**CNC nesting router for full-size boards**

**Who needs it and why**
- Vocational colleges and municipal joineries cut cabinets and fittings from whole boards, often with trainees at the machine.
- They buy by tender. Each offer must show that it meets the safety standard, and wearing parts must be standard sizes with more than one source.
- Volume: 300 machines a year. Middle price class.

**What it must do**
- Take a 1220 x 2440 mm sheet, up to 40 mm thick and weighing up to 1100 N, always laid in the same place.
- Cut parts out of it with nothing clamped on the top face. Parts down to 300 x 300 mm must stay put.
- Cutter power at least 8 kW, speed at least 20,000 rpm.
- Bore shelf holes at the trade's 32 mm pitch, at least four at a stroke.
- Change between at least six tools unaided: ISO 30 holders, up to 3 kg and 80 mm across.
- Rapid travel at least 55 m/min along the sheet and 45 m/min across.
- Finished parts within ±0.2 mm.
- Clear the cut sheet off the front end onto the shop's outfeed belt.

**Where it stands**
- Working height 800 to 1000 mm.
- Floor space, moving parts included: 4.5 x 3.1 m.
- Enters whole through a door 2.6 m wide and 2.5 m high. The control cabinet and other stationary units may stand apart.
- Ordinary concrete floor, no foundation; at most 2.8 t without those units.
- Wood dust all day.

**Connections and rules**
- 380 V three-phase, compressed air at 6 bar, dust extraction through 125 mm hoses.
- ISO 19085-3 and EN 60204-1.

**Design reasoning**

**What moves, and what the floor allows**

The sheet is 2440 long and the floor space is 4500. If the table travelled under a fixed portal it would sweep at least 2 x 2440 = 4880, so the sheet lies still and a gantry runs over it. That also spares me from accelerating a 112 kg sheet.

The worst sideways load comes from the cutter. A 9 kW air-cooled spindle gives 7.2 N m, and on a 12 mm cutter that is 7.2 / 0.006 = 1200 N. Each horizontal axis must hold that continuously.

**Driving the long axis**

A ball screw is quiet and stiff, but not at this length. With 32 lead, 55 m/min needs 917 / 32 x 60 = 1720 rpm. A 40 mm screw with a root of 34.5 whirls at about 18.9e7 x 34.5 / 2850² = 800 rpm. So I use helical racks, one on each side, because a single drive would let the gantry skew.

Each side has a 1 kW servo of 3.2 N m, a 7:1 planetary reducer and a 30-tooth pinion that travels 150 mm a turn. Together they give 2 x 3.2 x 7 x 2π / 0.15 x 0.9 = 1690 N, and 64 m/min at 3000 rpm. Over the sheet's edge one side takes some 1140 N, more than its continuous 845, so full power there is missed. That stays open: each servo needs 3.2 x 1140 / 845 = 4.3 N m, with its peak held to 10 to spare the reducer. At three times rated torque the pinion sees 67 N m, and the reducer is rated for 70.

Rail and rack sit on the outside of the bed, with the rack's teeth facing down so that dust falls out of them. At nominal centres the teeth have 0.24 of play, more than the parts' tolerance can stand. The reducer therefore hangs on a slotted plate, which a draw screw lifts into mesh.

**Getting straight seats on a welded bed**

At 300 a year I saw, laser-cut, bend, weld, mill and turn, and pay for no tooling. The bed is S235 tube: side members 200 x 160 x 10 on six legs. Milling 3.6 m of it after welding needs a very large machine. Instead each side gets four milled pads, 879 long, with one rib as datum for both rail and rack. Jack screws set them true while 3 mm of epoxy cures beneath. The beam's rail bars are bedded too, clamped to a ground setting frame.

The bed is softest at its rear overhang. With about 4.5 kN on one side, 420 beyond the last leg, it sinks 4500 x 420² x 1620 / (3 x 210,000 x 27.1e6) = 0.08 mm. That affects cutting depth, not the outline.

The beam is a 200 x 250 x 10 tube on uprights 1590 apart. An estimated head of 253 kg bends it 2480 x 1590³ / (48 x 210,000 x 77.9e6) = 0.013 mm.

**Across and down**

Across the sheet the distance is short enough for a screw. At 45 m/min and 32 lead it turns at 1406 rpm. To stay under 80% of critical speed with 1720 free, its root must be at least 1406 / 0.8 x 1720² / 18.9e7 = 27.5 mm. I take a 40 x 32 screw, with a root of about 34.5. I then let it run at 830 mm/s, which is 1556 rpm and 71% of 2200. A 1.5 kW servo gives 7.2 x 2π / 0.032 x 0.9 = 1270 N, just above the cutter's 1200, but the friction of wipers and seals has still to be measured and taken off. Its peak of 21.6 N m goes through a jaw coupling rated 26. Paired 7204 bearings hold the driven end, and the pair at the other end floats by 0.5 as the screw warms.

The vertical slide weighs about 98 kg. On a 10 lead screw that is 98 x 9.81 x 0.01 / 2π = 1.5 N m, so its servo has a 4 N m brake. The head's main plates are milled aluminium, since every kilogram there is accelerated on two axes.

**Holding the sheet**

With the top face free, vacuum is the simple answer. Four phenolic zones with a groove grid lie under an MDF spoilboard, each behind its own valve. A 300 x 300 part under 1200 N, with friction of 0.4, needs 1200 / 0.4 / 0.09 m² = 33 kPa. The table is meant for 80 kPa beneath the board; how much passes through the board depends on the board and the pumps. Three air-lifted pins locate the sheet, in cast-iron guides so that the cylinders don't take its blow.

**Tools, holes and dust on one head**

A tool row at the bed's end would cost a trip for every change. A disc with eight acetal forks rides on the carriage instead and moves 190 to the spindle. The price is its mass and its width.

Boring hole by hole with the spindle would be slow, so I buy a drill block of five plus four spindles in an L at 32 pitch. When up, the drills stand 35 above the reach of even a 70 mm tool. Lowered, they reach 175 below the spindle's nose, which is 70 past a 105 mm tool.

The guard decides the machine's width. Carriage and loaded magazine span 1025, and with 1560 of travel that makes 2585. A fixed enclosure round all that would leave 15 mm for its walls in a 2.6 m door. So the sheet-metal hood rides on the carriage, with a polycarbonate window, slit rubber strips and two doors with guard locks. Its roof is cut open at the back for the slide and the dust hose.

To unload, a folded steel pan under the beam drops 50 and pushes with a plastic lip 1336 wide. The lip runs 1 mm above the board and passes the table's front edge. The pan carries an extraction spigot; the deck hopper and the head have the others.

**Cables, air and service**

Cabinet and pumps stand apart. Power and signals arrive at three sockets of different sizes, so they can't be swapped. Three drag chains lead on to gantry, carriage and slide. The last one arches to 2205, which leaves 295 under the door's lintel for rollers. Rails, blocks, bearings and cylinders are standard sizes, as the tender asks. Spoilboard, stop pins and their guides, tool forks, pusher lip, skirt and the ball screws' ends are made to drawing, so there the rule is missed: they need catalogue parts, or the buyer must be asked to accept drawings. Second sources have yet to be named. The magazine needs a stroke of 190, which would be made to order, so its cylinder has the standard 200, and a hydraulic damper on the cylinder's block stops it 10 short of its rear end. With eight 3 kg tools some 34 kg arrive at 0.3 m/s, so the damper takes 34 x 0.3² / 2 + 250 x 0.012 = 4.5 J of the 15 it is rated for.

Assembly starts with the levelled bed and its pads, rails and racks, then valves and table. Side plates, drives and uprights follow, then the beam, squared on top and bedded. After that come the cross screw, carriage, slide and spindle, then the hood, lowered over the head. It comes down 80 ahead of its place and moves back when it is 257 above it: the magazine door's lock is then under the magazine's cylinder, and the hood's back plate still over it. Chains and covers close the machine. Windows in the motor lanterns give access to the coupling screws.

**Check against the brief**

- Sheet 1220 x 2440, located: met; the cutter clears all four edges.
- 40 mm thickness: met; the raised lip stands 51 above the board.
- 1100 N sheet: met; the welded frame bears every zone on all four sides, and a rim of 20 to 25 overhangs it. All of it amid a 100 wide strip of the top layer gives 1100 x 500 / 4 / (100 x 24² / 6) = 14 N/mm²; the laminate bears at least 80.
- Holding 300 x 300 parts: to be tested, for the reason above.
- Spindle: met, 9 kW and 24,000 rpm.
- Boring: met, five in a row.
- Tools: met in number and width, with eight places; the hold on 3 kg is to be tested. A 3 kg tool pulls outward with only 5 N at 30 rpm, but with up to 3 x 3 x 1270 / 253 = 45 N as the carriage brakes. The forks should hold 55, which a pull test must confirm. A 90 mm cutter passes.
- Rapids: met by the drives' ratings, 64 and 50 m/min.
- ±0.2 mm: to be tested; tooth play and the setting of the pads decide it.
- Clearing onto the belt: missed, unless the belt reaches in over the front deck to the table's edge, 520 from the bed's end; small loose parts are to be tested. Can the buyer's belt reach in that far? If not, the front deck needs a short driven belt of its own. Either belt lies over the deck hopper, so how the swept dust still falls into it must be checked.
- Working height: met, 893.
- Floor space: open until the distance of the fence or light barrier is known; the machine alone takes 4.02 x 2.76 m with hood and pusher at their buffers and the doors shut.
- Door: met, 2337 x 2205 with the carriage parked; the cross motor's cable stands out some 9 more.
- Mass: about 2.5 t by estimate, to be weighed. Six 110 mm pads then press with some 0.45 N/mm² on average. The floor is met: all of it on one pad would be 2.7, and C20/25 concrete bears 13.
- Connections: met for air, and for extraction at the cutter, the pusher and the deck, but missed at the drill block; the 380 V supply enters at the separate cabinet, which is a design of its own.
- Standards: missed until the machine has its outer guard; the rest is to be tested. The hood sweeps beyond the bed, so the site also needs a fence or light barrier in the stop circuit. It must come with the machine, as the gantry can crush a bystander; its distance has to be worked out from the measured stopping time, and may take more floor than 4.5 x 3.1 m.
- Wood dust all day: not shown; blocks have wipers and bearings seals, but ball screws, rails and racks lie open and need covers or an endurance run.
- Price class: not costed; the parts list must be priced before release.

Weak spots: a more cautious estimate puts the cross screw at 85% of critical speed, so it needs a run at full rapid. The shoe's brush ends 83 below the nose. With a 105 mm tool that would be 4 above an 18 mm sheet, and trainees would breathe the dust that escapes. Raised, the brush clears the stored tools' pull studs by only 77 - 72.4 = 4.6, so it can't be longer. Instead the control must be programmed to refuse a tool longer than the cut's depth plus 75, so that at full depth the bristles overlap the sheet by 8. A shallow groove then needs a short tool, and a 40 mm sheet, whose cutter stands at least 40 out of a 55 mm holder, a first pass at least 55 + 40 - 75 = 20 deep. While the cutter plunges, the bristles are still clear of the sheet and some dust escapes. To stop that, the shoe needs a longer stroke, with its opening still shut round the nose. The drill block has no hose of its own, and trainees would breathe that dust too. It needs a branch from the head's hose, with a flap that gives the air to whichever is at work. Still to be worked out are a hood round nine drills that drop by up to 80 + 60, a hose that follows them, and the flap's drive. Tools shorter than 75 don't reach the length probe; they need a presetter, which isn't in the model yet.

The model that follows has no fence or barrier, no branch for the drill block and no belt on the front deck. The first two hold up its release; the belt waits for the buyer's answer.

design.py (build123d, millimetres) builds the pieces and their assembly, and ends with product, the parts list, where each made piece names the folder of its shop programs. Its other words: bodies: what moves as one, the first standing still; joins: how the copies of a body hold; joints: a tree, each at 0 in the pose drawn; stops: copies that meet at the end of a range; couples: gears, screws, belts and cables; cables: drawn only; order: each copy with the way it comes from, and how far; show: about six seconds of the product at work; slings: cloth or cord fast to two bodies; bends: pressed aside as the other moves; carries: the load of its use; yearly: how many are made in a year; spec: the ratings, loads, sizes and flows of such a product; drives: what moves each axis; tools: tool points with their payload. Part 1 of 6:

FILE: design.py
"""Moving-gantry CNC nesting router for 1220 x 2440 sheets. x runs along the bed, y across it, z up."""

import math
from itertools import product as crossed

from build123d import *


def pair(half, middle=0):
    return (middle - half, middle + half)


def row(count, pitch, middle=0):
    return tuple(middle + pitch * (k - (count - 1) / 2) for k in range(count))


def grid(*lines):
    """Every crossing of the given coordinates; a single number stands for one line."""
    return list(crossed(*[line if isinstance(line, (tuple, list)) else (line,) for line in lines]))


def circle_of(count, radius, start=0):
    return [(radius * math.cos(math.radians(start + 360 * k / count)), radius * math.sin(math.radians(start + 360 * k / count))) for k in range(count)]


# Screw threads: pitch, clearance hole, counterbore and its depth (ISO 4762)
PITCH = {3: 0.5, 4: 0.7, 5: 0.8, 6: 1, 8: 1.25, 10: 1.5, 12: 1.75, 20: 2.5}
CLEAR = {3: 3.4, 4: 4.5, 5: 5.5, 6: 6.6, 8: 9, 10: 11, 12: 13.5}
SINK = {6: (11, 7), 8: (14, 9)}
SIDES = (-1, 1)  # near, far
SKIN = 2  # covers, hood and trays
EDGE_BREAK = 0.3  # cut edges that a hand or a cable meets: large sheets and tubes are dressed at the bench, milled plates chamfered, small pieces tumbled
BRACKET_T = 4
CARRIER_T = 6  # brackets that take M6 threads
WASHER = {5: 1, 6: 1.6, 8: 1.6, 12: 6}
CABLE_HOLE, LOOM_HOLE = 50, 56
BEDDING = 3
DOWEL, DOWEL_L = 10, 30
DOWEL_TIGHT, DOWEL_FREE = DOWEL - 0.02, DOWEL + 0.02
COVER_GROMMET, BEAM_GROMMET, BOX_GROMMET = (25, 19), (16, 12), (40, 32)  # hole, bore

# Steel tubes: width, height, wall
SIDE_TUBE = (200, 160, 10)
LEG_TUBE = (120, 200, 10)
FRAME_TUBE = (120, 120, 8)
STRETCHER_TUBE = (100, 100, 6)
SILL_TUBE = (120, 80, 6)
TIE_TUBE = (80, 80, 5)
BEAM_TUBE = (200, 250, 10)
COLUMN_TUBE = (200, 120, 10)

# Bed
BED_L, BED_HALF, DECK_Z = 3580, 720, 705
SIDE_Y, SIDE_Z = BED_HALF - SIDE_TUBE[0] / 2, DECK_Z - SIDE_TUBE[1] / 2
INNER_HALF = BED_HALF - SIDE_TUBE[0]
LEG_PITCH, MID_LEG_X = 1200, 1665
LEG_XS = row(3, LEG_PITCH, MID_LEG_X)
FOOT_Z, FOOT_T, FOOT_W, FOOT_OUT, FOOT_IN = 50, 20, 144, 65, 10
LEG_Z = FOOT_Z + FOOT_T
LEG_L = DECK_Z - SIDE_TUBE[1] - LEG_Z
GUSSET_T, GUSSET_H, GUSSET_LAP = 8, 105, 70
LEVEL_Y = BED_HALF + 34
PAD_D, PAD_TOP_D, PAD_HOLE, PAD_H, PAD_RIM, PAD_SEAT = 110, 50, 21, 22, 12, 17  # levelling pad
STRETCHER_Z = 228
STRETCHER_L = LEG_PITCH - LEG_TUBE[0]
TIE_XS = pair(275, MID_LEG_X)
CROSS_XS = (60, 600, MID_LEG_X, LEG_XS[2], BED_L - 60)
HANGER, HANGER_Y = (30, 160, 56, 3), -420  # carries the bed's leads: length, width, depth, thickness
PANEL_L, PANEL_Z, PANEL_H = 1060, 240, 345
PANEL_SLOT = (420, 110, 385)  # length, height, z of the opening for the bed's hoses
END_COVER_H, END_COVER_GAP, END_COVER_LAP, END_SCREW_X = 190, 3, 22, 12
END_SCREW_ZS = pair(45)
DECK_SCREWS = grid((60, 270, 480), BED_HALF - 60)
DUST_HOLE_X, DUST_HOLE = 420, (180, 430)
HOPPER_H = 200
DUCT_D, DUCT_L = 125, 50  # spigot for 125 mm extraction hose
DUCT_HOLE = DUCT_D - 2 * SKIN
SIDE_VENT = (MID_LEG_X - LEG_PITCH / 2, 582)
AIR_UNIT_X, AIR_UNIT_SCREWS, AIR_UNIT_PORT = 3230, grid(pair(87), 17), (75, 0, 32)

# Table: four vacuum zones of two phenolic layers on a mitred frame
SHEET_L, SHEET_W = 2440, 1220
TABLE_X, ZONE_L, TABLE_W = 1760, 620, 1320
ZONE_XS = row(4, ZONE_L, TABLE_X)
RISER_L, RISER_W = SHEET_L, 1270
MITRE_ROUND = 0.2  # the mitres' knife edges are dressed
RISER_Z, TABLE_Z = DECK_Z + FRAME_TUBE[1] / 2, DECK_Z + FRAME_TUBE[1]
RISER_Y = (RISER_W - FRAME_TUBE[0]) / 2
DECK_L = TABLE_X - RISER_L / 2
PIN_D, PIN_OUT = 22, 42  # the stop pins, and their axes from the frame
SHEET_Y = SHEET_W / 2 - (RISER_W / 2 + PIN_OUT - PIN_D / 2)  # the middle of a sheet that lies at the pins
BASE_T, TOP_T, BOARD = 20, 30, (4 * ZONE_L, 1300, 18)
BOARD_SHIFT = (5, -15)  # the spoilboard reaches over the pins' guides to the pins, and laps the grid by 17 or more all round
BOARD_Z = TABLE_Z + BASE_T + TOP_T
WORK_Z = BOARD_Z + BOARD[2]
GROOVE_W, GROOVE_DEEP, GROOVE_PITCH = 8, 6, 47
GROOVE_XS, GROOVE_YS = row(13, GROOVE_PITCH), row(26, GROOVE_PITCH, SHEET_Y)  # the grid lies under the sheet, to 18 from its long edges
ISLAND_XS, ISLAND_YS = row(len(GROOVE_XS) - 1, GROOVE_PITCH), row(len(GROOVE_YS) - 1, GROOVE_PITCH, SHEET_Y)
TABLE_SCREWS, TABLE_SINK = grid(ISLAND_XS[1::3], pair(-ISLAND_YS[1])), (18, 15)
PORT_D, PORT_YS = 11, GROOVE_YS[5::6]
CHANNEL = (40, 960, 10)  # width, length, depth
PEG, PEGS = (8, 45), grid(ISLAND_XS[8], pair(-ISLAND_YS[0]))  # keep the spoilboard from sliding
PIPE_D, PIPE_WALL, PIPE_SOCKET, PIPE_GAP = 50, 3, 20, 3
SEAL_CORD, SEAL_GROOVE = 3, (4, 2.4)  # O-ring 50 x 3, squeezed 20%
ZONE_VALVE = (84, 80, 110)
ZONE_VALVE_SCREWS = grid(pair(50), pair(28))
MANIFOLD_L, MANIFOLD_CAP = 4 * ZONE_L, 140
MANIFOLD_Z = DECK_Z - 1.5 * FRAME_TUBE[1]
TUBE_HOLE = 16  # for a pair of air tubes or three oil lines
VENT_D, VENT_XS = 12, (*pair(1200), *pair(655), *pair(370))

# Stop pins: each runs in a guide that takes the sheet's blow, and a compact cylinder lifts it
PIN_L, PIN_STUD, PIN_PLAY, PIN_STROKE = 72, 12, 0.06, 40
PIN_XS, END_PIN_Y = pair(1030), -300
PIN_SEAT_Z = 794
PIN_BRACKET, PIN_BRACKET_T = (130, 75, 75), 8  # width, reach, height
PIN_GUIDE = dict(d=32, length=70, flange=60, flange_t=8)
PIN_SCREWS = grid(pair(48), PIN_SEAT_Z - 30)
PIN_AIR = (85, 748)  # where the air tubes and the switch's lead pass the frame beside each pin
COMPACT_ROD, COMPACT_NOSE = 12, 7
PIN_COMPACT = dict(bore=32, w=47, length=44 + PIN_STROKE, stroke=PIN_STROKE, holes=grid(pair(16.25), pair(16.25)))  # ISO 21287
PROBE_X, PROBE_Y, PROBE_SCREWS = 2950, 682, grid(pair(38), 0)

# Profile rails: width, height, waist, pitch, screw, counterbore depth; block: height, gap, width, length, steel length, hole pitch, thread depth
RAIL30 = dict(w=28, h=26, waist=20.5, pitch=80, screw=8, sink=12, top=45, gap=6, block_w=60, block_l=97, steel=70, holes=40, deep=10)
RAIL25 = dict(w=23, h=22, waist=16.6, pitch=60, screw=6, sink=9, top=40, gap=5.5, block_w=48, block_l=84, steel=58, holes=35, deep=8)
BLOCK30_HOLES = grid(pair(RAIL30["holes"] / 2), pair(RAIL30["holes"] / 2))
BLOCK25_HOLES = grid(pair(RAIL25["holes"] / 2), pair(RAIL25["holes"] / 2))

# X axis
X_RANGE = (-1360, 1490)  # from buffer to buffer
X_LIMITS = (-1345, 1455)  # where the switches trip: the pusher has passed the table's front, the cutter the sheet's rear end
X_RAIL_L, X_RAIL_Z, X_PAD = BED_L - 50, 672, (90, 12)
X_PAD_PITCH, SEAT_GAP, SHOULDER_H = 880, 1, 4  # the seats come in lengths that fit the mill
X_PAD_XS, X_PAD_SCREWS, X_PAD_JACKS = row(4, X_PAD_PITCH, BED_L / 2), grid(row(6, 160), -8.5), grid(pair(360), (-33, 20))
X_PAD_Z = 655
X_SEAT_Y = BED_HALF + BEDDING + X_PAD[1]
X_RAIL_HOLES = row(44, RAIL30["pitch"])
MODULE, TEETH, RACK_PITCH, PRESSURE, BACKLASH = 1.5, 30, 5, 20, 0.12  # helical rack, 19.53 degrees
HELIX = math.acos(math.pi * MODULE / RACK_PITCH)
PINION_R = TEETH * RACK_PITCH / (2 * math.pi)
RACK_L, RACK_W, RACK_X, RACK_Z, RACK_HOLE_UP = 3150, 19, 1735, 617.5, 9.5
RACK_HOLE_PITCH = X_PAD_PITCH / 8
RACK_HOLES = row(29, RACK_HOLE_PITCH)
X_SHOULDER = (RACK_Z + RACK_W - MODULE - X_PAD_Z, X_RAIL_Z - RAIL30["w"] / 2 - X_PAD_Z)  # one rib is the datum of rack and rail
PINION_X, PINION_Z, PINION_W, PINION_GAP = 1695, RACK_Z - PINION_R, 21, 1
X_RATIO = 7
X_STOP = dict(post=22, toe=56, w=50, h=98, base=25, buffer=72, z=584)
X_STOP_SCREWS = grid((20, 44), pair(12))  # ahead of the post, so that they see no more than the blow
STOP = dict(length=50, w=45, h=55, buffer=28)  # Y and Z
STOP_SCREWS, STUD_HOLE = grid(-12, pair(13)), 22
X_BUFFER, BUFFER = (50, 50), (40, 30)  # diameter, height; cellular, they give 70% of it
MILLED_R = 9  # inside corners

# Gantry sides
GUIDE_X, X_BLOCK_SPAN = 1755, 450
SIDE_PLATE_Y, SIDE_PLATE_T = X_SEAT_Y + RAIL30["top"], 24
SIDE_PLATE = dict(front=1455, heel=1950, rear=2100, low=535, step=630, top=770)
OUTER_Y = SIDE_PLATE_Y + SIDE_PLATE_T
X_BLOCK_SCREWS = [(x + u, X_RAIL_Z + v) for x in pair(X_BLOCK_SPAN / 2, GUIDE_X) for u, v in BLOCK30_HOLES]
UPRIGHT_Y, SADDLE_T, SADDLE_W, SADDLE_XS = 795, 19, 130, (1555, 2115)
UPRIGHT_Z, UPRIGHT_FOOT_T = SIDE_PLATE["top"] + SADDLE_T, 24
COLUMN_X, COLUMN_Z, COLUMN_L = 1960, UPRIGHT_Z + UPRIGHT_FOOT_T, 255
FOOT_SCREWS = grid((-360, -260, -160, 133), pair(43))  # from the column's middle
FOOT_DOWELS = grid((-385, FOOT_SCREWS[-1][0]), 0)
FOOT_CABLE_D, FOOT_CABLE_HOLES = 30, grid(-70, pair(30))
RIB = dict(length=270, toe=35, h=245, t=20)
HEAD_PLATE_T, BEAM_PAD_T, BEAM_SEAT_W = 14, 20, 200
BEAM_SCREWS, BEAM_SCREW_HOLE = grid((-15, 95), pair(80)), 18  # 3 of float each way: the X blocks set the gantry's width, and the beam is squared before it is tightened
RISE_X = -5  # the cables rise through the column here
REDUCER_PLATE, REDUCER_PLATE_LOW, REDUCER_SLOT = (200, 135, 15), 48, 16
REDUCER_PLATE_SCREWS = grid(pair(82), (-28, 66))
REDUCER_SCREWS = grid(pair(50), pair(32))
REDUCER_L, REDUCER_NOSE_D, REDUCER_NOSE_L, OUTPUT_D = 110, 70, 58, 22
KEY = (6, 16)  # DIN 6885
GUARD = dict(half=41, low=-45, top=14, deep=52, t=3)  # round the pinion, with no gap as wide as a finger
DRAW_BLOCK, DRAW_GAP = (50, 20, 20), 20
COVER = dict(length=430, top=765, low=538, shoulder=677, flat=193, out=291, flange=25, r=4)
COVER_SCREWS = grid(pair(COVER["length"] / 2 + 15, PINION_X), (565, 650, 735))
SENSOR, SENSOR_SCREWS, SENSOR_GAP = (40, 20, 22), grid(pair(12), 0), 6  # it senses through its top face, and trips as metal reaches the middle
Y_OVERRUN, Z_OVERRUN = 13, 5  # from a limit switch to its buffer; what trips a switch passes it by
X_SENSORS = [(RACK_X + way * RACK_L / 2 - limit, 625) for way, limit in zip(SIDES, X_LIMITS)]  # they see the rack and open past its ends; each side homes on its rear one

# Servos: 1 kW with an 80 flange for X and Z, 1.5 kW with a 130 flange for Y; rotor: diameter, length
SERVO_W, SERVO_SPIGOT, SERVO_SHAFT, SERVO_SHAFT_L, SERVO_L, BRAKE_L = 80, 70, 19, 40, 155, 40
SERVO_SCREWS = circle_of(4, 45, 45)
SERVO80 = dict(w=SERVO_W, spigot=SERVO_SPIGOT, pilot=3, shaft=SERVO_SHAFT, shaft_l=SERVO_SHAFT_L, screw=6, holes=SERVO_SCREWS, flange_t=10, flute=15, rotor=(46, 85))
SERVO130 = dict(w=130, spigot=110, pilot=6, shaft=22, shaft_l=55, screw=8, holes=circle_of(4, 72.5, 45), flange_t=12, flute=24, rotor=(72, 75))
Y_SERVO_L = 170

# Beam and Y axis
BEAM_X, BEAM_Z, BEAM_HALF, BEAM_CAP_T = 1900, 1230, 990, 12
BEAM_L = 2 * (BEAM_HALF - BEAM_CAP_T)
BEAM_FACE = BEAM_X + BEDDING  # rail bars and bearing housings stand on BEAM_X
BEAM_MID_X, BEAM_TOP, BEAM_LOW = BEAM_FACE + BEAM_TUBE[0] / 2, BEAM_Z + BEAM_TUBE[1] / 2, BEAM_Z - BEAM_TUBE[1] / 2
BEAM_COVER = dict(front=-85, rear=100, low=-180, top=125)
BEAM_COVER_SCREWS = grid(pair(68), pair(95))
STOP_BUTTON_X, BUTTON_HOLE, BEAM_COVER_CABLE = 25, 22.3, (-15, 55)
RISER_BAR = 40  # square bars under the Y and Z rails
Y_RAIL_ZS, Y_RAIL_HOLES = pair(95), row(32, RAIL25["pitch"])
Y_BAR_PITCH, Y_BAR_IN, Y_BAR_SCREWS = 960, 25, grid(row(8, 120), -3)  # two lengths to a rail, set inward onto the flat of the tube
HEAD_Y = -150  # the spindle's axis
Y_RANGE = (-855 - HEAD_Y, 705 - HEAD_Y)  # the corner drill reaches the sheet's near edge, the spindle the probe
Y_SCREW_D, Y_LEAD, Y_SHOULDERS = 40, 32, pair(927)  # the screw is this thick so that it doesn't whirl at rapid speed
Y_NECK = (32, 80)  # diameter, length: both ends are turned down to pass the stop blocks and enter the bearing housings
SCREW_UP = 38  # a ball screw's axis above the face that carries it
CARRY_UP = RISER_BAR + RAIL25["top"]
Y_NUT = dict(d=63, length=71, flange=93, flange_t=14, flats=70, screw=8, holes=[hole for angle in pair(30, 90) for hole in circle_of(2, 39, angle)])  # body, flange and bolt circle to DIN 69051-5
Z_NUT = dict(d=40, length=85, flange=62, flange_t=12, flats=48, screw=6, holes=grid(0, pair(25.5)) + grid(pair(18), pair(18)))
NUT_HOUSING_L, NUT_WING, NUT_SCREW_ZS = 60, 25, (-45, -15)
Y_NUT_HALF, Y_NUT_SCREW, Z_NUT_HALF, Z_NUT_SCREW = 65, 52, 96, 38
Y_NUT_BACK, Z_NUT_BACK = 36, 34  # from the screw's axis to the nut housing's free face
Y_NUT_Y, Y_STOP_UP = 95, 44
OILER_Y, OILER_SCREWS, OILER_HOLES = -560, grid(pair(55), 50), 110

# Screw bearings: a pair of 7204 (20 x 47 x 14), lock nut M20 x 1
JOURNAL, BEARING_D, BEARING_W, SPACER_D, SPACER_L, LOCK_NUT_L = 20, 47, 28, 28, 10, 11
JOURNAL_L, DRIVE_END_D, DRIVE_END_L = 53, 17, 25
HOUSING = dict(lip=10, seat=30, half=34, feet=62, foot_h=28, bore=40)
HOUSING_SCREWS = grid(pair(51), (0, 20))
TAIL_FLOAT = 0.5  # the outer rings at the Y screw's near end slide this far each way as it warms
CAP_D, CAP_L, CAP_END, CAP_SCREWS, CAP_THREAD = 72, 28, 3, circle_of(4, 30, 45), 17
LANTERN_SEAT = HOUSING["seat"] + 0.2  # its face stands clear, so that the screws press the rings
LANTERN_BORE, LANTERN_PILOT, LANTERN_WINDOW, PILOT_PLAY = 46, (50, 4), 24, 0.04
MOTOR_PLATE_AT, MOTOR_PLATE_WEB, SHAFT_IN = 115, 6, 25  # each motor's shaft reaches equally far into its lantern
COUPLING_AT, COUPLING_D, COUPLING_L, COUPLING_HUB, COUPLING_TURN = 54, 44, 58, 22, 122
JAW_COUPLING = dict(d=40, length=50, hub=17, spider=12, hole=18, jaws=3, jaw=(8, 7))  # for Y: size 19 with short hubs
COUPLING_CLAMPS, INPUT_CLAMP = grid(15.5, 5, pair(18, COUPLING_L / 2)), (13.5, 3, 94)

# Carriage: across from the spindle's axis, up from the beam's axis
CARRIAGE_T = 40
CARRIAGE_X = BEAM_X - CARRY_UP - CARRIAGE_T
CARRIAGE = dict(near=-470, far=430, low=-145, wing=80, shoulder=375, tower=(-60, 290), top=560)  # the Y motor passes under the wing
Y_BLOCKS = grid((-60, 210), Y_RAIL_ZS)
Y_BLOCK_SCREWS = [(y + u, z + v) for y, z in Y_BLOCKS for u, v in BLOCK25_HOLES]
Y_NUT_SCREWS = grid([Y_NUT_Y + z for z in NUT_SCREW_ZS], pair(Y_NUT_SCREW))
Z_RANGE, Z_RAIL_YS, Z_RAIL_L, Z_RAIL_MID = (-280, 0), (-20, 260), 640, 185  # a tool of 80 reaches the probe and a skimmed spoilboard
Z_RAIL_HOLES = row(11, RAIL25["pitch"])
Z_SCREW_Y, Z_SCREW_D, Z_LEAD, Z_THREAD_L = 120, 25, 10, 430
Z_SHOULDER = 453
Z_STOP_YS, Z_SENSOR_Y = (Z_SCREW_Y + 44, Z_SCREW_Y + 86), Z_SCREW_Y - Z_NUT_HALF + SENSOR[1] / 2
Z_REBATE = (SENSOR[1] + SENSOR_GAP, SENSOR[2] + SENSOR_GAP)  # where the nut housing passes over the Z switches: width, height above the carriage
CARRIAGE_CABLE_HOLE = (-370, 320)
VALVE_BANK, VALVE_BANK_SCREWS, VALVE_BANK_AT = (260, 70, 55), grid(pair(120), 0), (130, 240)

# Z slide: across from the spindle's axis, up from the spindle's nose
NOSE_Z, Z_PLATE_T = 1235, 25
Z_PLATE_X = CARRIAGE_X - CARRY_UP - Z_PLATE_T
Z_PLATE = dict(near=-130, far=370, low=140, top=510)
Z_BLOCKS = grid(Z_RAIL_YS, (205, 445))
Z_BLOCK_SCREWS = [(y + u, z + v) for y, z in Z_BLOCKS for u, v in BLOCK25_HOLES]
Z_NUT_Z = 405
Z_NUT_SCREWS = grid(pair(Z_NUT_SCREW, Z_SCREW_Y), [Z_NUT_Z + z for z in NUT_SCREW_ZS])
SPINDLE_W, SPINDLE_L, SPINDLE_PLATE_T, SPINDLE_PLATE_ZS = 150, 450, 30, (188, 372)
SPINDLE_PLATE_X = Z_PLATE_X - SPINDLE_PLATE_T
SPINDLE_X = SPINDLE_PLATE_X - SPINDLE_W / 2
SPINDLE_SCREWS, SPINDLE_DOWELS = grid(pair(50), row(3, 70, 280)), grid(0, pair(65, 280))
DOWEL_SLOT = (12, DOWEL_FREE, DOWEL_L / 2 + 1)  # length, width, depth: one dowel locates the spindle or an upright, the one in the slot only clocks it
SPINDLE_PLATE_SCREWS, TRAM_PIVOT = grid(pair(84), (236, 335)), (110, 285)
TRAM_BLOCK, TRAM_AT = (50, 20, 25), (-105, SPINDLE_PLATE_ZS[1] + 30)  # its draw screw swings the spindle plate about one dowel, to set the spindle square
TRAM_BLOCK_SCREWS = grid(pair(16), 0)
TAPER_D, TAPER_L, STUD_L, HOLDER_D, TOOL_L, CUTTER_D = 31.75, 48.4, 24, 50, 105, 12  # ISO 7388-1 size 30, 7:24
TAPER_TOP_D = TAPER_D - TAPER_L * 7 / 24
TOOL_FLANGE = (3.2, 19.1)  # below the gauge line
TOOL_GROOVE, GROOVE_FLANK = (44.3, 11.1, 3.75), math.tan(math.radians(30))  # the 60 degree groove: its root's diameter, middle and width
DRILL_PITCH, DRILL_STROKE, DRILL_TIP, DRILL_CORNER = 32, 60, -70, (-65, 190)  # the corner drill, from the block's back
DRILLS = [(DRILL_CORNER[0], DRILL_CORNER[1] + DRILL_PITCH * k) for k in range(5)] + [(DRILL_CORNER[0] - DRILL_PITCH * k, DRILL_CORNER[1]) for k in range(1, 5)]
DRILL_RATIO = 1.4
DRILL_MOTOR = (DRILLS[2][0] - DRILL_PITCH * (1 + DRILL_RATIO) / 2, DRILLS[2][1])
DRILL_BLOCK_SCREWS = grid((157, 357), (165, 300))
DRILL_FLANGE_T, DRILL_FLANGE = 15, (145, 370, 110, 330)
DRILL_RISE, DRILL_LIFT = 35, 80  # the block has a slide of its own: its drills stand 35 below the nose when up, and reach 175
DRILL_SLIDE_T, DRILL_SLIDE_ZS = 20, (145, 505)
DRILL_SLIDE_X = Z_PLATE_X - RAIL25["top"] - DRILL_SLIDE_T
DRILL_RAIL_YS, DRILL_RAIL_L, DRILL_RAIL_Z, DRILL_RAIL_HOLES = (190, 335), 360, 320, row(6, RAIL25["pitch"])
DRILL_GUIDES = grid(DRILL_RAIL_YS, (272, 455))
DRILL_GUIDE_SCREWS = [(y + u, z + v) for y, z in DRILL_GUIDES for u, v in BLOCK25_HOLES]
LIFT_COMPACT = dict(bore=40, w=55, length=45 + DRILL_LIFT, stroke=DRILL_LIFT, holes=grid(pair(19), pair(19)))  # ISO 21287
LIFT_Y, LIFT_X, LIFT_BRACKET_W, LIFT_BRACKET_T, LIFT_STUD = DRILL_RAIL_YS[1], DRILL_SLIDE_X + DRILL_SLIDE_T / 2, 70, 10, 19
LIFT_BRACKET_SCREWS = grid(Z_PLATE_X + Z_PLATE_T / 2 - LIFT_X, pair(20))
LIFT_NOSE = Z_PLATE["top"] + LIFT_BRACKET_T - DRILL_SLIDE_ZS[1]

# Dust shoe
SHOE_ARM, SHOE_ARM_Y, SHOE_ARM_Z = (145, 50, 20), 105, 200
SHOE_ARM_SCREWS = pair(14)
SHOE_ROD_X, SHOE_CYLINDER_X, SHOE_DUCT_X = -40, 30, -260  # from the spindle's axis
SHOE_ROD_D, SHOE_ROD_L, BUSH_D, BUSH_L = 16, 250, 28, 70
BUSH_SEAT, BUSH_FLANGE_T, BUSH_SCREWS = BUSH_D + 0.02, 6, circle_of(4, 19, 45)
SHOE = dict(front=-345, rear=100, half=130, r=70, t=4, z=177, gap=3)
BRUSH_T, BRUSH_H = 10, 100
BRUSH_SCREWS = grid((-250, -100, 0), pair(SHOE["half"] - BRUSH_T / 2)) + grid((SHOE["front"] + BRUSH_T / 2, SHOE["rear"] - BRUSH_T / 2), 0)
NOSE_D, NOSE_L, COLLAR_T, COLLAR_SCREWS = 90, 40, 25, circle_of(4, 54, 45)  # the collar shuts the shoe's opening when the shoe is down
SHOE_STROKE, MAGAZINE_STROKE = 160, 190
MAGAZINE_AIR_STROKE = 200  # the standard size: a damper stops it 10 short of its rear end
AIR_NOSE, AIR_ROD, AIR_THREAD = 22, 10, (28, 50)  # round cylinders of 25 bore, ISO 6432

# Tool magazine
FORKS, FORK_CIRCLE, FORK_T, DISC_D, DISC_T = 8, 180, 8, 276, 10
DISC_Y = -FORK_CIRCLE - MAGAZINE_STROKE  # parked, a cutter of 90 passes the door and the shoe
CHANGE_Z = 1150  # gauge line of the stored tools
DISC_Z = CHANGE_Z - TOOL_GROOVE[1] - FORK_T / 2 - DISC_T
FORK = dict(heel=-70, tip=22, half=33, mouth=19, lead=24, seat=44.5, rib=3.7)  # the barbs hold a tool with 55 N, at 35 MPa in the fingers
FORK_BARB = math.sqrt((FORK["seat"] / 2) ** 2 - FORK["mouth"] ** 2)
FORK_BEVEL = (FORK_T - FORK["rib"]) / 2  # both faces slope to a V rib, which finds the groove from 1.6 high or low
FORK_SCREWS = grid(-58, pair(16))
HUB_D, HUB_L, HUB_PILOT, HUB_PILOT_L, HUB_WEB = 48, 90, 20, 6, 20
HUB_SCREWS, DISC_SCREWS = circle_of(4, 16, 45), circle_of(4, 17)
MAGAZINE_RAIL_L, MAGAZINE_RAIL_ZS, MAGAZINE_RAIL_HOLES = 300, (45, 170), row(5, RAIL25["pitch"])
MAGAZINE_RAIL_Y = DISC_Y + MAGAZINE_STROKE / 2
MAGAZINE_SLIDE = dict(half=42, low=5, top=230, horn=123, t=10)
MAGAZINE_SLIDE_X = CARRIAGE_X - RAIL25["top"] - MAGAZINE_SLIDE["t"]
MAGAZINE_BLOCK_SCREWS = [(u, z + v) for z in MAGAZINE_RAIL_ZS for u, v in BLOCK25_HOLES]
MAGAZINE_ARM_T, INDEX_PILOT, INDEX_SCREWS = 12, 56, grid(pair(34), pair(34))
INDEX_Z = BEAM_Z + MAGAZINE_SLIDE["low"] + MAGAZINE_ARM_T
LUG_T, NOSE_BLOCK, NOSE_BLOCK_SCREWS = 8, (50, 44, 20), pair(13)
MAGAZINE_CYLINDER = (28, -300, 262)  # off the carriage's face, across, up
DAMPER, DAMPER_AT = (14, 80), (9, 42)  # thread and length; from the cylinder's axis toward the carriage, and down

# Hood
HOOD = dict(front=1095, rear=1818, half=580, low=1010, heel=1040, top=1610, r=25, skirt_end=1300)
HOOD_Y = -20  # from the spindle's axis
WINDOW = dict(half=490, low=1115, top=1535, step_y=160, step_z=1465, slant=50, r=20, lap=22, t=5)
WINDOW_SCREWS = grid(row(4, 334), (WINDOW["low"] - 11, WINDOW["top"] + 11)) + grid(pair(WINDOW["half"] + 11), 1325)
DOOR = dict(front=1310, step=1385, lip=1435, rear=1780, low=1050, sill=1130, top=1235)  # the near side's notch and the door in it
NOTCH = [(DOOR["step"], HOOD["low"] - 10), (DOOR["step"], DOOR["sill"]), (DOOR["front"], DOOR["sill"]), (DOOR["front"], DOOR["top"]), (DOOR["rear"], DOOR["top"]), (DOOR["rear"], HOOD["low"] - 10)]
HATCH = dict(rear=1700, low=1085, top=1480, pull=22)  # the far side's door to drills, spindle and shoe
MOTOR_NOTCH = (1788, 75)  # the Y motor passes the far side: its front, half its height
DOOR_GAP, HINGE_L, HINGE_LEAF, KNUCKLE_R = 3, 40, 20, 4
HINGE_X = DOOR["front"] + DOOR_GAP / 2
DOOR_Z, HATCH_Z = (DOOR["sill"] + DOOR["top"]) / 2, (HATCH["low"] + HATCH["top"]) / 2
DOOR_HINGES, HATCH_HINGES = pair(26), pair(140)
LOCKS = [(DOOR["rear"] - DOOR_GAP / 2, DOOR_Z), (HATCH["rear"] - DOOR_GAP / 2, 1200)]
LOCK, LOCK_SCREWS, STRIKER_T, STRIKER_SCREWS = (35, 60, 25), grid(22, pair(20)), 8, grid(-22, pair(18))
BUMPER, BUMPER_AT, BUMPER_SCREWS = (36, 56, 14), (1799, 1565), grid(0, pair(16))
HOOD_BACK = dict(w=163, low=1260, t=8)
HOOD_SCREWS = grid(pair(432, HOOD_Y), (170, 340))
ROOF_OPENING = (1225, -145, 385)
SKIRT_Z, SKIRT_LOW, SKIRT_LONG, STRIP_W, SLIT_W = 1025, WORK_Z + 3, 865, 40, 2
SKIRT_BAR, FRONT_BAR_L, SIDE_BAR_L = (20, 5), 1080, 160
FRONT_BAR_HOLES, SIDE_BAR_HOLES, SIDE_BAR_X = row(6, 200), pair(55), 1210

# Pusher
PUSHER = dict(front=1860, length=400, w=1260, top=1000, h=40, t=3, duct=2180)  # as wide as the brake can fold
PUSHER_YS, PUSHER_STROKE = pair(450), 50
GUIDED_SCREWS, GUIDED_PLATE_SCREWS = grid(pair(38), pair(45)), grid(0, pair(22))
LIP_W, LIP_T, LIP_LOW, LIP_TOP = 1336, 6, WORK_Z + PUSHER_STROKE + 1, 1080  # the lip sweeps the whole table
LIP_SCREWS, LIP_DROP = grid(row(5, 300), 978), 15  # the lip is set down as the spoilboard is skimmed

# Cable chains and what carries them
CHAIN_W, CHAIN_H, CHAIN_WALL, CHAIN_BAR, CHAIN_PITCH, CHAIN_EAR, EAR_AT, EAR_T = 90, 50, 3, (26, 2), 66, 55, 25, 4
TRAY_Y, TRAY_Z, TRAY_W, TRAY_H = -932, 225, 150, 45
TROUGH_XS, TROUGH_W, TROUGH_H, TRAY_END = (1520, 2150), 210, 90, 3080
TROUGH_Y = TRAY_Y + (TROUGH_W - TRAY_W) / 2
TRAY_ARM_XS, ARM_BAR = (1800, 2080, 2200, 2760), (40, 25)
BED_EARTH_Y, COLUMN_EARTH, SHELF_EARTH, LUG_RING_T, LUG_END = -760, (-60, 900), (2060, 10), 1.5, (0, 26, 4)
SOCKET_PLATE_T, SOCKET_DEEP = 5, 45
SOCKETS = {  # MIL-DTL-5015 shells 36, 32 and 28, so that no plug fits another's socket: barrel, back, flange, screw pitch, place
    "Signal socket": dict(d=57, back=54, flange=63.5, holes=49.2, y=-68),
    "Servo socket": dict(d=51, back=48, flange=57, holes=44.5, y=4),
    "Spindle socket": dict(d=44.5, back=42, flange=51, holes=39.7, y=71),
}
SOCKET_SCREWS = {name: grid(pair(s["holes"] / 2), pair(s["holes"] / 2)) for name, s in SOCKETS.items()}
TERMINAL_BOX, TERMINAL_BOX_X, TERMINAL_BOX_SCREWS, GLAND_L = (160, 190, 80), 1690, grid(pair(65), pair(80)), 15
X_CHAIN_Z, X_CHAIN_R = TRAY_Z + SKIN + CHAIN_H / 2, 130
X_CHAIN = [(TRAY_ARM_XS[2] - EAR_AT, X_CHAIN_Z), (3390, X_CHAIN_Z), (2130, 1000), (2005, 1000)]
X_BRACKET_X, X_BRACKET, X_BRACKET_SCREWS = 2015, (80, 150, 75), grid((-20, 15), -50)
Y_CHAIN_X, Y_CHAIN_R, Y_TRAY_YS, Y_TRAY_H = 2010, 160, (-915, 300), 100
Y_CHAIN_Z = BEAM_TOP + SKIN + CHAIN_H / 2
Y_CHAIN = [(-380, Y_CHAIN_Z), (-1050, Y_CHAIN_Z), (-1050, Y_CHAIN_Z + 2 * Y_CHAIN_R), (HEAD_Y - 100, Y_CHAIN_Z + 2 * Y_CHAIN_R)]
Y_TRAY_SCREW_YS, Y_CABLE_Y = (-820, 250), -170
SHELF_Z = Y_CHAIN[-1][1] - CHAIN_H / 2
SHELF = dict(near=-290, far=290, reach=265, web=115)
SHELF_SCREWS = grid((-240, -20, 200), SHELF_Z - BEAM_Z - 90)
Z_CHAIN_Y, Z_CHAIN_R, Z_CHAIN_TOP = 215, 190, 2180
Z_BRACKET, Z_BRACKET_SCREWS, Z_BRACKET_EAR = (130, 130, 110), grid(117, pair(40)), 90
Z_BRACKET_X = Z_PLATE_X + Z_PLATE_T - Z_BRACKET[1]
Z_CHAIN_XS = (Z_BRACKET_X - CHAIN_H / 2, Z_BRACKET_X - CHAIN_H / 2 + 2 * Z_CHAIN_R)
SHELF_BRACKET_X = Z_CHAIN_XS[1] - CHAIN_H / 2 - CARRIER_T
Z_CHAIN = [(Z_CHAIN_XS[1], SHELF_Z + Z_BRACKET_EAR - EAR_AT), (Z_CHAIN_XS[1], Z_CHAIN_TOP), (Z_CHAIN_XS[0], Z_CHAIN_TOP), (Z_CHAIN_XS[0], NOSE_Z + Z_PLATE["top"] + Z_BRACKET_EAR - EAR_AT)]
HOSE_Z, HOSE_BRACKET_W, HOSE_SCREWS = 1885, 170, grid((-35, 45), 515)
BOX, BOX_AT, BOX_SCREWS, SHELF_HOLE_Y = (110, 180, 92), (1886, -195), grid(0, pair(74)), 10
PCB, PCB_HOLES, STANDOFF_L = (90, 80, 1.6), grid(pair(40), pair(35)), 10
HEADERS = dict(loom=(14, 22), valves=(-20, 22), spindle=(12, -22), switch=(-20, -22))

# Facings: where a piece's own z points
UP, DOWN = Plane.XY, Plane(x_dir=(1, 0, 0), z_dir=(0, 0, -1), origin=(0, 0, 0))
BACK, FRONT = Plane.YZ, Plane(x_dir=(0, -1, 0), z_dir=(-1, 0, 0), origin=(0, 0, 0))
NEAR, FAR = Plane.XZ, Plane(x_dir=(-1, 0, 0), z_dir=(0, 1, 0), origin=(0, 0, 0))
ALONG_Y = Plane(x_dir=(1, 0, 0), z_dir=(0, 1, 0), origin=(0, 0, 0))
OUTWARD = {-1: NEAR, 1: FAR}
STANDING = (Align.CENTER, Align.CENTER, Align.MIN)
HANGING = (Align.CENTER, Align.CENTER, Align.MAX)


def at(x=0, y=0, z=0, facing=UP):
    return Location(Plane(origin=(x, y, z), x_dir=facing.x_dir, z_dir=facing.z_dir))


def spots(points, facing=UP):
    return [at(*point, facing) for point in points]


def level(points, z, facing=UP):
    return [at(x, y, z, facing) for x, y in points]


def on(bases, places):
    """The places, repeated on each base."""
    return [base * place for base in bases for place in places]


# Features. Each works on the piece or sketch that is being built.
def drill(d, depth, places):
    with Locations(*places):
        Cylinder(d / 2, depth, align=HANGING, mode=Mode.SUBTRACT)


def counterbore(screw, depth, places):
    drill(CLEAR[screw], depth, places)
    drill(*SINK[screw], places)


def pierce(d, points):
    with Locations(*points):
        Circle(d / 2, mode=Mode.SUBTRACT)


def span(x0, x1, y0, y1, r=0, mode=Mode.ADD):
    with Locations(((x0 + x1) / 2, (y0 + y1) / 2)):
        RectangleRounded(abs(x1 - x0), abs(y1 - y0), r, mode=mode) if r else Rectangle(abs(x1 - x0), abs(y1 - y0), mode=mode)


def cuboid(x0, x1, y0, y1, z0, z1, mode=Mode.ADD):
    with Locations(((x0 + x1) / 2, (y0 + y1) / 2, (z0 + z1) / 2)):
        Box(abs(x1 - x0), abs(y1 - y0), abs(z1 - z0), mode=mode)


def barrel(d, z0, z1, points=((0, 0),), mode=Mode.ADD):
    with Locations(*level(points, z0)):
        Cylinder(d / 2, z1 - z0, align=STANDING, mode=mode)


def turned(*profile, mode=Mode.ADD):
    """Revolves a profile of (diameter, z) corners about z."""
    with BuildSketch(Plane.XZ) as half:
        Polygon(*[(d / 2, z) for d, z in profile], align=None)
    revolve(half.sketch, Axis.Z, mode=mode)


def tube(section, length, plane=Plane.XY):
    """Cold-formed hollow section (EN 10219), centred on the plane."""
    w, h, wall = section
    with BuildSketch(plane.offset(-length / 2)) as ring:
        RectangleRounded(w, h, 2 * wall)
        RectangleRounded(w - 2 * wall, h - 2 * wall, wall, mode=Mode.SUBTRACT)
    extrude(ring.sketch, amount=length)


def folded(corners, t, plane, start, end, radius=None, mode=Mode.ADD):
    """Bent sheet from start to end along the plane's normal. The metal lies left of the line through the corners."""
    line = [Vector(*corner) for corner in corners]
    lefts = [(b - a).normalized().rotate(Axis.Z, 90) for a, b in zip(line, line[1:])]
    other = [p + (m + n) * (t / (1 + m.dot(n))) for p, m, n in zip(line, [lefts[0], *lefts], [*lefts, lefts[-1]])]
    with BuildSketch(plane.offset(start)) as section:
        Polygon(*line, *other[::-1], align=None)
        for p, q, m, n in zip(line[1:], other[1:], lefts, lefts[1:]):
            inside, outside = (q, p) if m.cross(n).Z > 0 else (p, q)
            fillet(section.vertices().sort_by_distance(outside)[0], (radius or t) + t)
            fillet(section.vertices().sort_by_distance(inside)[0], radius or t)
    extrude(section.sketch, amount=end - start, dir=plane.z_dir, mode=mode)


def break_edges(sheet, t, size):
    """Chamfers the outline, openings and cable holes of a sheet on both faces. A size of 0 leaves the blank as it is cut."""
    across = lambda edge: abs(edge.length - t) < 0.01
    screw_hole = lambda edge: edge.is_closed and 2 * edge.radius <= CLEAR[12]
    cuts = [face for face in sheet.faces() if any(map(across, face.edges()))]
    if size:
        chamfer([edge for face in cuts for edge in face.edges() if not across(edge) and not screw_hole(edge)], size)


def pan(length, width, height, t):
    """A lid at z = 0 with four walls folded down; the corners are relieved."""
    for plane, half, other in ((Plane.XZ, length / 2, width / 2), (Plane.YZ, width / 2, length / 2)):
        folded([(half, -height), (half, 0), (-half, 0), (-half, -height)], t, plane, 3 * t - other, other - 3 * t)


# ---------------------------------------------------------------- Bed
def side_member(side):
    w, h, wall = SIDE_TUBE
    stops = [(x - way * u, X_STOP["z"] + v) for x, way in zip(X_STOP_XS, SIDES) for u, v in X_STOP_SCREWS]
    pads = [(x + u, X_PAD_Z + v) for x in X_PAD_XS for u, v in X_PAD_SCREWS]
    face = lambda points, way: spots([(x - BED_L / 2, way * w / 2, z - SIDE_Z) for x, z in points], OUTWARD[way])
    with BuildPart() as member:
        tube(SIDE_TUBE, BED_L, Plane.YZ)
        chamfer(member.faces().filter_by(Axis.X).edges(), EDGE_BREAK)
        drill(6, wall, level([(x - BED_L / 2, side * (y - SIDE_Y)) for x, y in DECK_SCREWS], h / 2))
        drill(6, wall, spots(grid(pair(BED_L / 2 - END_SCREW_X), side * w / 2, END_SCREW_ZS), OUTWARD[side]))
        drill(8, wall, face(stops + pads, side))
        drill(VENT_D, wall, face([SIDE_VENT], side))
        if side > 0:
            drill(6, wall, level([(PROBE_X + u - BED_L / 2, PROBE_Y - SIDE_Y) for u, _ in PROBE_SCREWS], h / 2))
        else:
            drill(5, wall, face([(LEG_XS[1] + LEG_PITCH / 2 + u, SIDE_Z + v) for u, v in VALVE_BANK_SCREWS], 1))
            drill(6, wall, face([(AIR_UNIT_X + u, SIDE_Z + v) for u, v in AIR_UNIT_SCREWS], 1))
    return member.part


X_STOP_XS = (SIDE_PLATE["front"] + X_RANGE[0] - X_BUFFER[1], SIDE_PLATE["heel"] + X_RANGE[1] + X_BUFFER[1])


def make_near_side_member():
    return side_member(-1)


def make_far_side_member():
    return side_member(1)


def make_leg():
    with BuildPart() as leg:
        tube(LEG_TUBE, LEG_L)
        chamfer(leg.faces().filter_by(Axis.Z).edges(), EDGE_BREAK)
        drill(VENT_D, LEG_TUBE[2], [at(0, LEG_TUBE[1] / 2, LEG_L / 2 - 60, FAR)])  # vent
    return leg.part


def make_foot_plate():
    with BuildPart() as plate:
        with BuildSketch():
            span(*pair(FOOT_W / 2), -LEG_TUBE[1] / 2 - FOOT_OUT, LEG_TUBE[1] / 2 + FOOT_IN, 6)
            pierce(20, [(0, SIDE_Y - LEVEL_Y)])
        extrude(amount=FOOT_T)
    return plate.part


def make_foot_gusset():
    with BuildPart() as gusset:
        with BuildSketch():
            Polygon((5 - FOOT_OUT, 0), (GUSSET_LAP, 0), (GUSSET_LAP, GUSSET_H), (0, GUSSET_H), (5 - FOOT_OUT, 10), align=None)
        extrude(amount=GUSSET_T)
    return gusset.part


def make_levelling_pad():
    with BuildPart() as pad:
        turned((0, 0), (PAD_D - 2, 0), (PAD_D, 1), (PAD_D, PAD_RIM), (PAD_TOP_D, PAD_H), (PAD_HOLE, PAD_H), (PAD_HOLE, PAD_SEAT), (0, PAD_SEAT))
    return pad.part


def make_stretcher():
    with BuildPart() as stretcher:
        tube(STRETCHER_TUBE, STRETCHER_L)
        chamfer(stretcher.faces().filter_by(Axis.Z).edges(), EDGE_BREAK)
        drill(VENT_D, STRETCHER_TUBE[2], [at(-STRETCHER_TUBE[0] / 2, facing=FRONT)])
    return stretcher.part


def make_sill():
    with BuildPart() as sill:
        tube(SILL_TUBE, 2 * INNER_HALF)
        chamfer(sill.faces().filter_by(Axis.Z).edges(), EDGE_BREAK)
    return sill.part


def make_tie():
    with BuildPart() as tie:
        tube(TIE_TUBE, 2 * (BED_HALF - STRETCHER_TUBE[0]))
    return tie.part


def make_cross_member():
    with BuildPart() as member:
        tube(FRAME_TUBE, 2 * INNER_HALF)
    return member.part


def make_table_bearer():
    with BuildPart() as bearer:
        tube(FRAME_TUBE, RISER_W - 2 * FRAME_TUBE[0])
    return bearer.part


def riser(length, pins):
    """One side of the table's frame, along x, mitred at both ends, its outer face toward -y."""
    w, h, wall = FRAME_TUBE
    tube(FRAME_TUBE, length, Plane.YZ)
    with BuildSketch(Plane.XY.offset(-h)) as mitres:
        Polygon((-length / 2 - 1, -w / 2 - 1), (length / 2 + 1, -w / 2 - 1), (length / 2 - w - 1, w / 2 + 1), (w + 1 - length / 2, w / 2 + 1), align=None)
    extrude(mitres.sketch, amount=2 * h, mode=Mode.INTERSECT)
    fillet(edges().filter_by(Axis.X, reverse=True), MITRE_ROUND)
    drill(8, wall, spots([(x + u, -w / 2, z - RISER_Z) for x in pins for u, z in PIN_SCREWS], NEAR))
    drill(TUBE_HOLE, w, spots([(x - math.copysign(PIN_AIR[0], x), -w / 2, PIN_AIR[1] - RISER_Z) for x in pins], NEAR))


def make_side_riser():
    w, h, wall = FRAME_TUBE
    with BuildPart() as side:
        riser(RISER_L, PIN_XS)
        drill(8, wall, level([(x - TABLE_X + u, RISER_Y + v) for x in ZONE_XS for u, v in TABLE_SCREWS if v < 0], h / 2))
        drill(VENT_D, wall, spots(grid(VENT_XS, -w / 2, PIN_AIR[1] - RISER_Z), NEAR))
    return side.part


def make_end_riser():
    with BuildPart() as end:
        riser(RISER_W, (END_PIN_Y,))
    return end.part


def make_x_rail_pad():
    """Seats and shoulders of rail and rack, milled in one set-up. Four jack screws set it true to a laser line while its bedding cures, and are taken out."""
    length = X_PAD_PITCH - SEAT_GAP
    with BuildPart() as pad:
        Box(length, *X_PAD, align=STANDING)
        chamfer(pad.edges().filter_by(Plane.XY), EDGE_BREAK)
        cuboid(*pair(length / 2), *X_SHOULDER, X_PAD[1] - EDGE_BREAK, X_PAD[1] + SHOULDER_H)
        chamfer(pad.edges().group_by(Axis.Z)[-1], EDGE_BREAK)
        drill(8, X_PAD[1], level(grid(row(X_PAD_PITCH // RAIL30["pitch"], RAIL30["pitch"]), X_RAIL_Z - X_PAD_Z), X_PAD[1]))
        drill(6, X_PAD[1], level(grid(row(8, RACK_HOLE_PITCH), RACK_Z + RACK_HOLE_UP - X_PAD_Z) + X_PAD_JACKS, X_PAD[1]))
        counterbore(8, X_PAD[1] + SHOULDER_H, level(X_PAD_SCREWS, X_PAD[1] + SHOULDER_H))
    return pad.part


def bedding(x0, x1, y0, y1, *holes):
    """A layer of epoxy under z = 0; holes: pairs of a diameter and its places."""
    with BuildPart() as layer:
        with BuildSketch():
            span(x0, x1, y0, y1)
            for d, points in holes:
                pierce(d, points)
        extrude(amount=-BEDDING)
    return layer.part


def make_x_pad_bedding():
    return bedding(*pair((X_PAD_PITCH - SEAT_GAP) / 2), -X_PAD[0] / 2, DECK_Z - 2 * SIDE_TUBE[2] - X_PAD_Z, (CLEAR[8], X_PAD_SCREWS))


def make_side_panel(edge=EDGE_BREAK):
    length, height, z = PANEL_SLOT
    with BuildPart() as panel:
        with BuildSketch():
            span(*pair(PANEL_L / 2), 0, PANEL_H, 10)
            with Locations((0, z - PANEL_Z)):
                SlotOverall(length, height, mode=Mode.SUBTRACT)
        extrude(amount=BRACKET_T)
        break_edges(panel, BRACKET_T, edge)
    return panel.part


def make_tray_arm():
    length = TRAY_W / 2 - TRAY_Y - BED_HALF
    with BuildPart() as arm:
        Box(ARM_BAR[0], length, ARM_BAR[1])
        drill(6, ARM_BAR[1], level(grid(0, (*pair(CHAIN_EAR, (TRAY_W - length) / 2), BED_EARTH_Y + BED_HALF + length / 2)), ARM_BAR[1] / 2))
    return arm.part


def make_lead_hanger():
    length, w, deep, t = HANGER
    with BuildPart() as hanger:
        folded([(-w / 2, 0), (-w / 2, -deep), (w / 2, -deep), (w / 2, 0)], t, Plane.YZ, *pair(length / 2))
    return hanger.part

def make_manifold():
    w, h, wall = FRAME_TUBE
    with BuildPart() as manifold:
        tube(FRAME_TUBE, MANIFOLD_L, Plane.YZ)
        drill(PIPE_D - 2 * PIPE_WALL, wall, level([(x - TABLE_X, 0) for x in ZONE_XS], h / 2))
        drill(6, wall, level([(x - TABLE_X + u, v) for x in ZONE_XS for u, v in ZONE_VALVE_SCREWS], h / 2))
    return manifold.part


def manifold_end(bore):
    with BuildPart() as end:
        with BuildSketch():
            RectangleRounded(MANIFOLD_CAP, MANIFOLD_CAP, 12)
            if bore:
                pierce(bore, [(0, 0)])
        extrude(amount=BRACKET_T)
    return end.part


def make_manifold_cap():
    return manifold_end(0)


def make_manifold_outlet():
    return manifold_end(FRAME_TUBE[0] - 2 * FRAME_TUBE[2] - 4)


def make_duct_spigot():
    with BuildPart() as spigot:
        barrel(DUCT_D, 0, DUCT_L)
        barrel(DUCT_HOLE, 0, DUCT_L, mode=Mode.SUBTRACT)
    return spigot.part


def make_end_cover(edge=EDGE_BREAK):
    half, back = BED_HALF + SKIN, -END_COVER_GAP - SKIN
    with BuildPart() as cover:
        folded([(END_COVER_LAP, half), (back, half), (back, -half), (END_COVER_LAP, -half)], SKIN, Plane.XY, -END_COVER_H, 0)
        drill(CLEAR[6], 2 * half, spots(grid(END_SCREW_X, -half, [SIDE_Z - DECK_Z + z for z in END_SCREW_ZS]), NEAR))
        break_edges(cover, SKIN, edge)
    return cover.part


def make_deck(edge=EDGE_BREAK):
    """Lies on the bed; its front edge is a seam, as the brake is shorter than the bed is wide"""
    with BuildPart() as deck:
        with BuildSketch():
            span(-END_COVER_GAP - SKIN, DECK_L - 1, *pair(BED_HALF - 4), 3)
            span(*pair(DUST_HOLE[0] / 2, DUST_HOLE_X), *pair(DUST_HOLE[1] / 2), 4, Mode.SUBTRACT)
            pierce(CLEAR[6], [(x, side * y) for x, y in DECK_SCREWS for side in SIDES])
        extrude(amount=SKIN)
        break_edges(deck, SKIN, edge)
    return deck.part


def make_dust_hopper(edge=EDGE_BREAK):
    y0, y1 = pair(DUST_HOLE[1] / 2 + SKIN)
    with BuildPart() as hopper:
        folded([(y0, 0), (y0, -HOPPER_H), (y1, -HOPPER_H), (y1, 0)], SKIN, Plane.YZ, *pair(DUST_HOLE[0] / 2))
        drill(DUCT_HOLE, SKIN, [at(0, 0, -HOPPER_H, DOWN)])
        break_edges(hopper, SKIN, edge)
    return hopper.part


def make_hopper_end(edge=EDGE_BREAK):
    with BuildPart() as end:
        with BuildSketch():
            span(*pair(DUST_HOLE[1] / 2 + SKIN), -HOPPER_H, 0, 2)
        extrude(amount=SKIN)
        break_edges(end, SKIN, edge)
    return end.part


def make_x_stop_block():
    s = X_STOP
    with BuildPart() as block:
        with BuildSketch(Plane.XZ) as outline:
            span(-s["post"], s["toe"], 0, s["base"])
            span(-s["post"], 0, 0, s["h"])
            fillet(outline.vertices().sort_by_distance((0, s["base"]))[0], MILLED_R)
        extrude(amount=s["w"] / 2, both=True)
        drill(CLEAR[8], s["base"], level(X_STOP_SCREWS, s["base"]))
        drill(8, s["post"], [at(0, 0, s["buffer"], BACK)])
    return block.part


def make_stop_block():
    s = STOP
    with BuildPart() as block:  # its top trips the Y switches
        cuboid(-s["length"], 0, *pair(s["w"] / 2), 0, s["h"])
        counterbore(8, s["h"], level(STOP_SCREWS, s["h"]))
        drill(8, STUD_HOLE, [at(0, 0, s["buffer"], BACK)])
    return block.part


# ---------------------------------------------------------------- Table
def make_table_base():
    w, length, deep = CHANNEL
    with BuildPart() as base:
        Box(ZONE_L, TABLE_W, BASE_T, align=STANDING)
        with BuildSketch(Plane.XY.offset(BASE_T)):  # channel from the pipe to the four ports
            SlotOverall(length, w, rotation=90)
        extrude(amount=-deep, mode=Mode.SUBTRACT)
        drill(PIPE_D + 0.2, BASE_T, [at(z=BASE_T)])
        drill(CLEAR[8], BASE_T, level(TABLE_SCREWS, BASE_T))
    return base.part


def make_table_top():
    edge = GROOVE_W / 2
    with BuildPart() as top:
        Box(ZONE_L, TABLE_W, TOP_T, align=STANDING)
        with BuildSketch(Plane.XY.offset(TOP_T)):  # the grid: a sunk field with islands
            span(GROOVE_XS[0] - edge, GROOVE_XS[-1] + edge, GROOVE_YS[0] - edge, GROOVE_YS[-1] + edge, 3)
        extrude(amount=-GROOVE_DEEP, mode=Mode.SUBTRACT)
        with Locations(*level(grid(ISLAND_XS, ISLAND_YS), TOP_T)):
            Box(GROOVE_PITCH - GROOVE_W, GROOVE_PITCH - GROOVE_W, GROOVE_DEEP, align=HANGING)
        drill(CLEAR[8], TOP_T, level(TABLE_SCREWS, TOP_T))
        drill(*TABLE_SINK, level(TABLE_SCREWS, TOP_T))
        drill(PEG[0] + 0.1, TOP_T, level(PEGS, TOP_T))
        drill(PORT_D, TOP_T, level(grid(0, PORT_YS), TOP_T))
    return top.part


def make_spoilboard():
    with BuildPart() as board:
        Box(*BOARD, align=STANDING)
        drill(PEG[0] + 1, BOARD[2], level([(x - TABLE_X - BOARD_SHIFT[0] + u, v - BOARD_SHIFT[1]) for x in ZONE_XS for u, v in PEGS], BOARD[2]))
    return board.part


PIPE_Z = MANIFOLD_Z + FRAME_TUBE[1] / 2 + ZONE_VALVE[2] - PIPE_SOCKET + PIPE_GAP
PIPE_L = TABLE_Z + BASE_T - CHANNEL[2] - PIPE_Z


def make_vacuum_pipe():
    with BuildPart() as pipe:
        barrel(PIPE_D, 0, PIPE_L)
        barrel(PIPE_D - 2 * PIPE_WALL, 0, PIPE_L, mode=Mode.SUBTRACT)
    return pipe.part


def make_pin_bracket():
    """Its web lies on y = 0; the cylinder hangs under z = 0."""
    (w, reach, h), t = PIN_BRACKET, PIN_BRACKET_T
    with BuildPart() as bracket:
        folded([(0, -h), (0, t), (-reach, t)], t, Plane.YZ, *pair(w / 2))
        drill(CLEAR[8], t, spots([(u, 0, z - PIN_SEAT_Z) for u, z in PIN_SCREWS], FAR))
        drill(CLEAR[6], t, level([(u, v - PIN_OUT) for u, v in PIN_COMPACT["holes"]], t))
        drill(PIN_D + 2, t, [at(0, -PIN_OUT, t)])
    return bracket.part
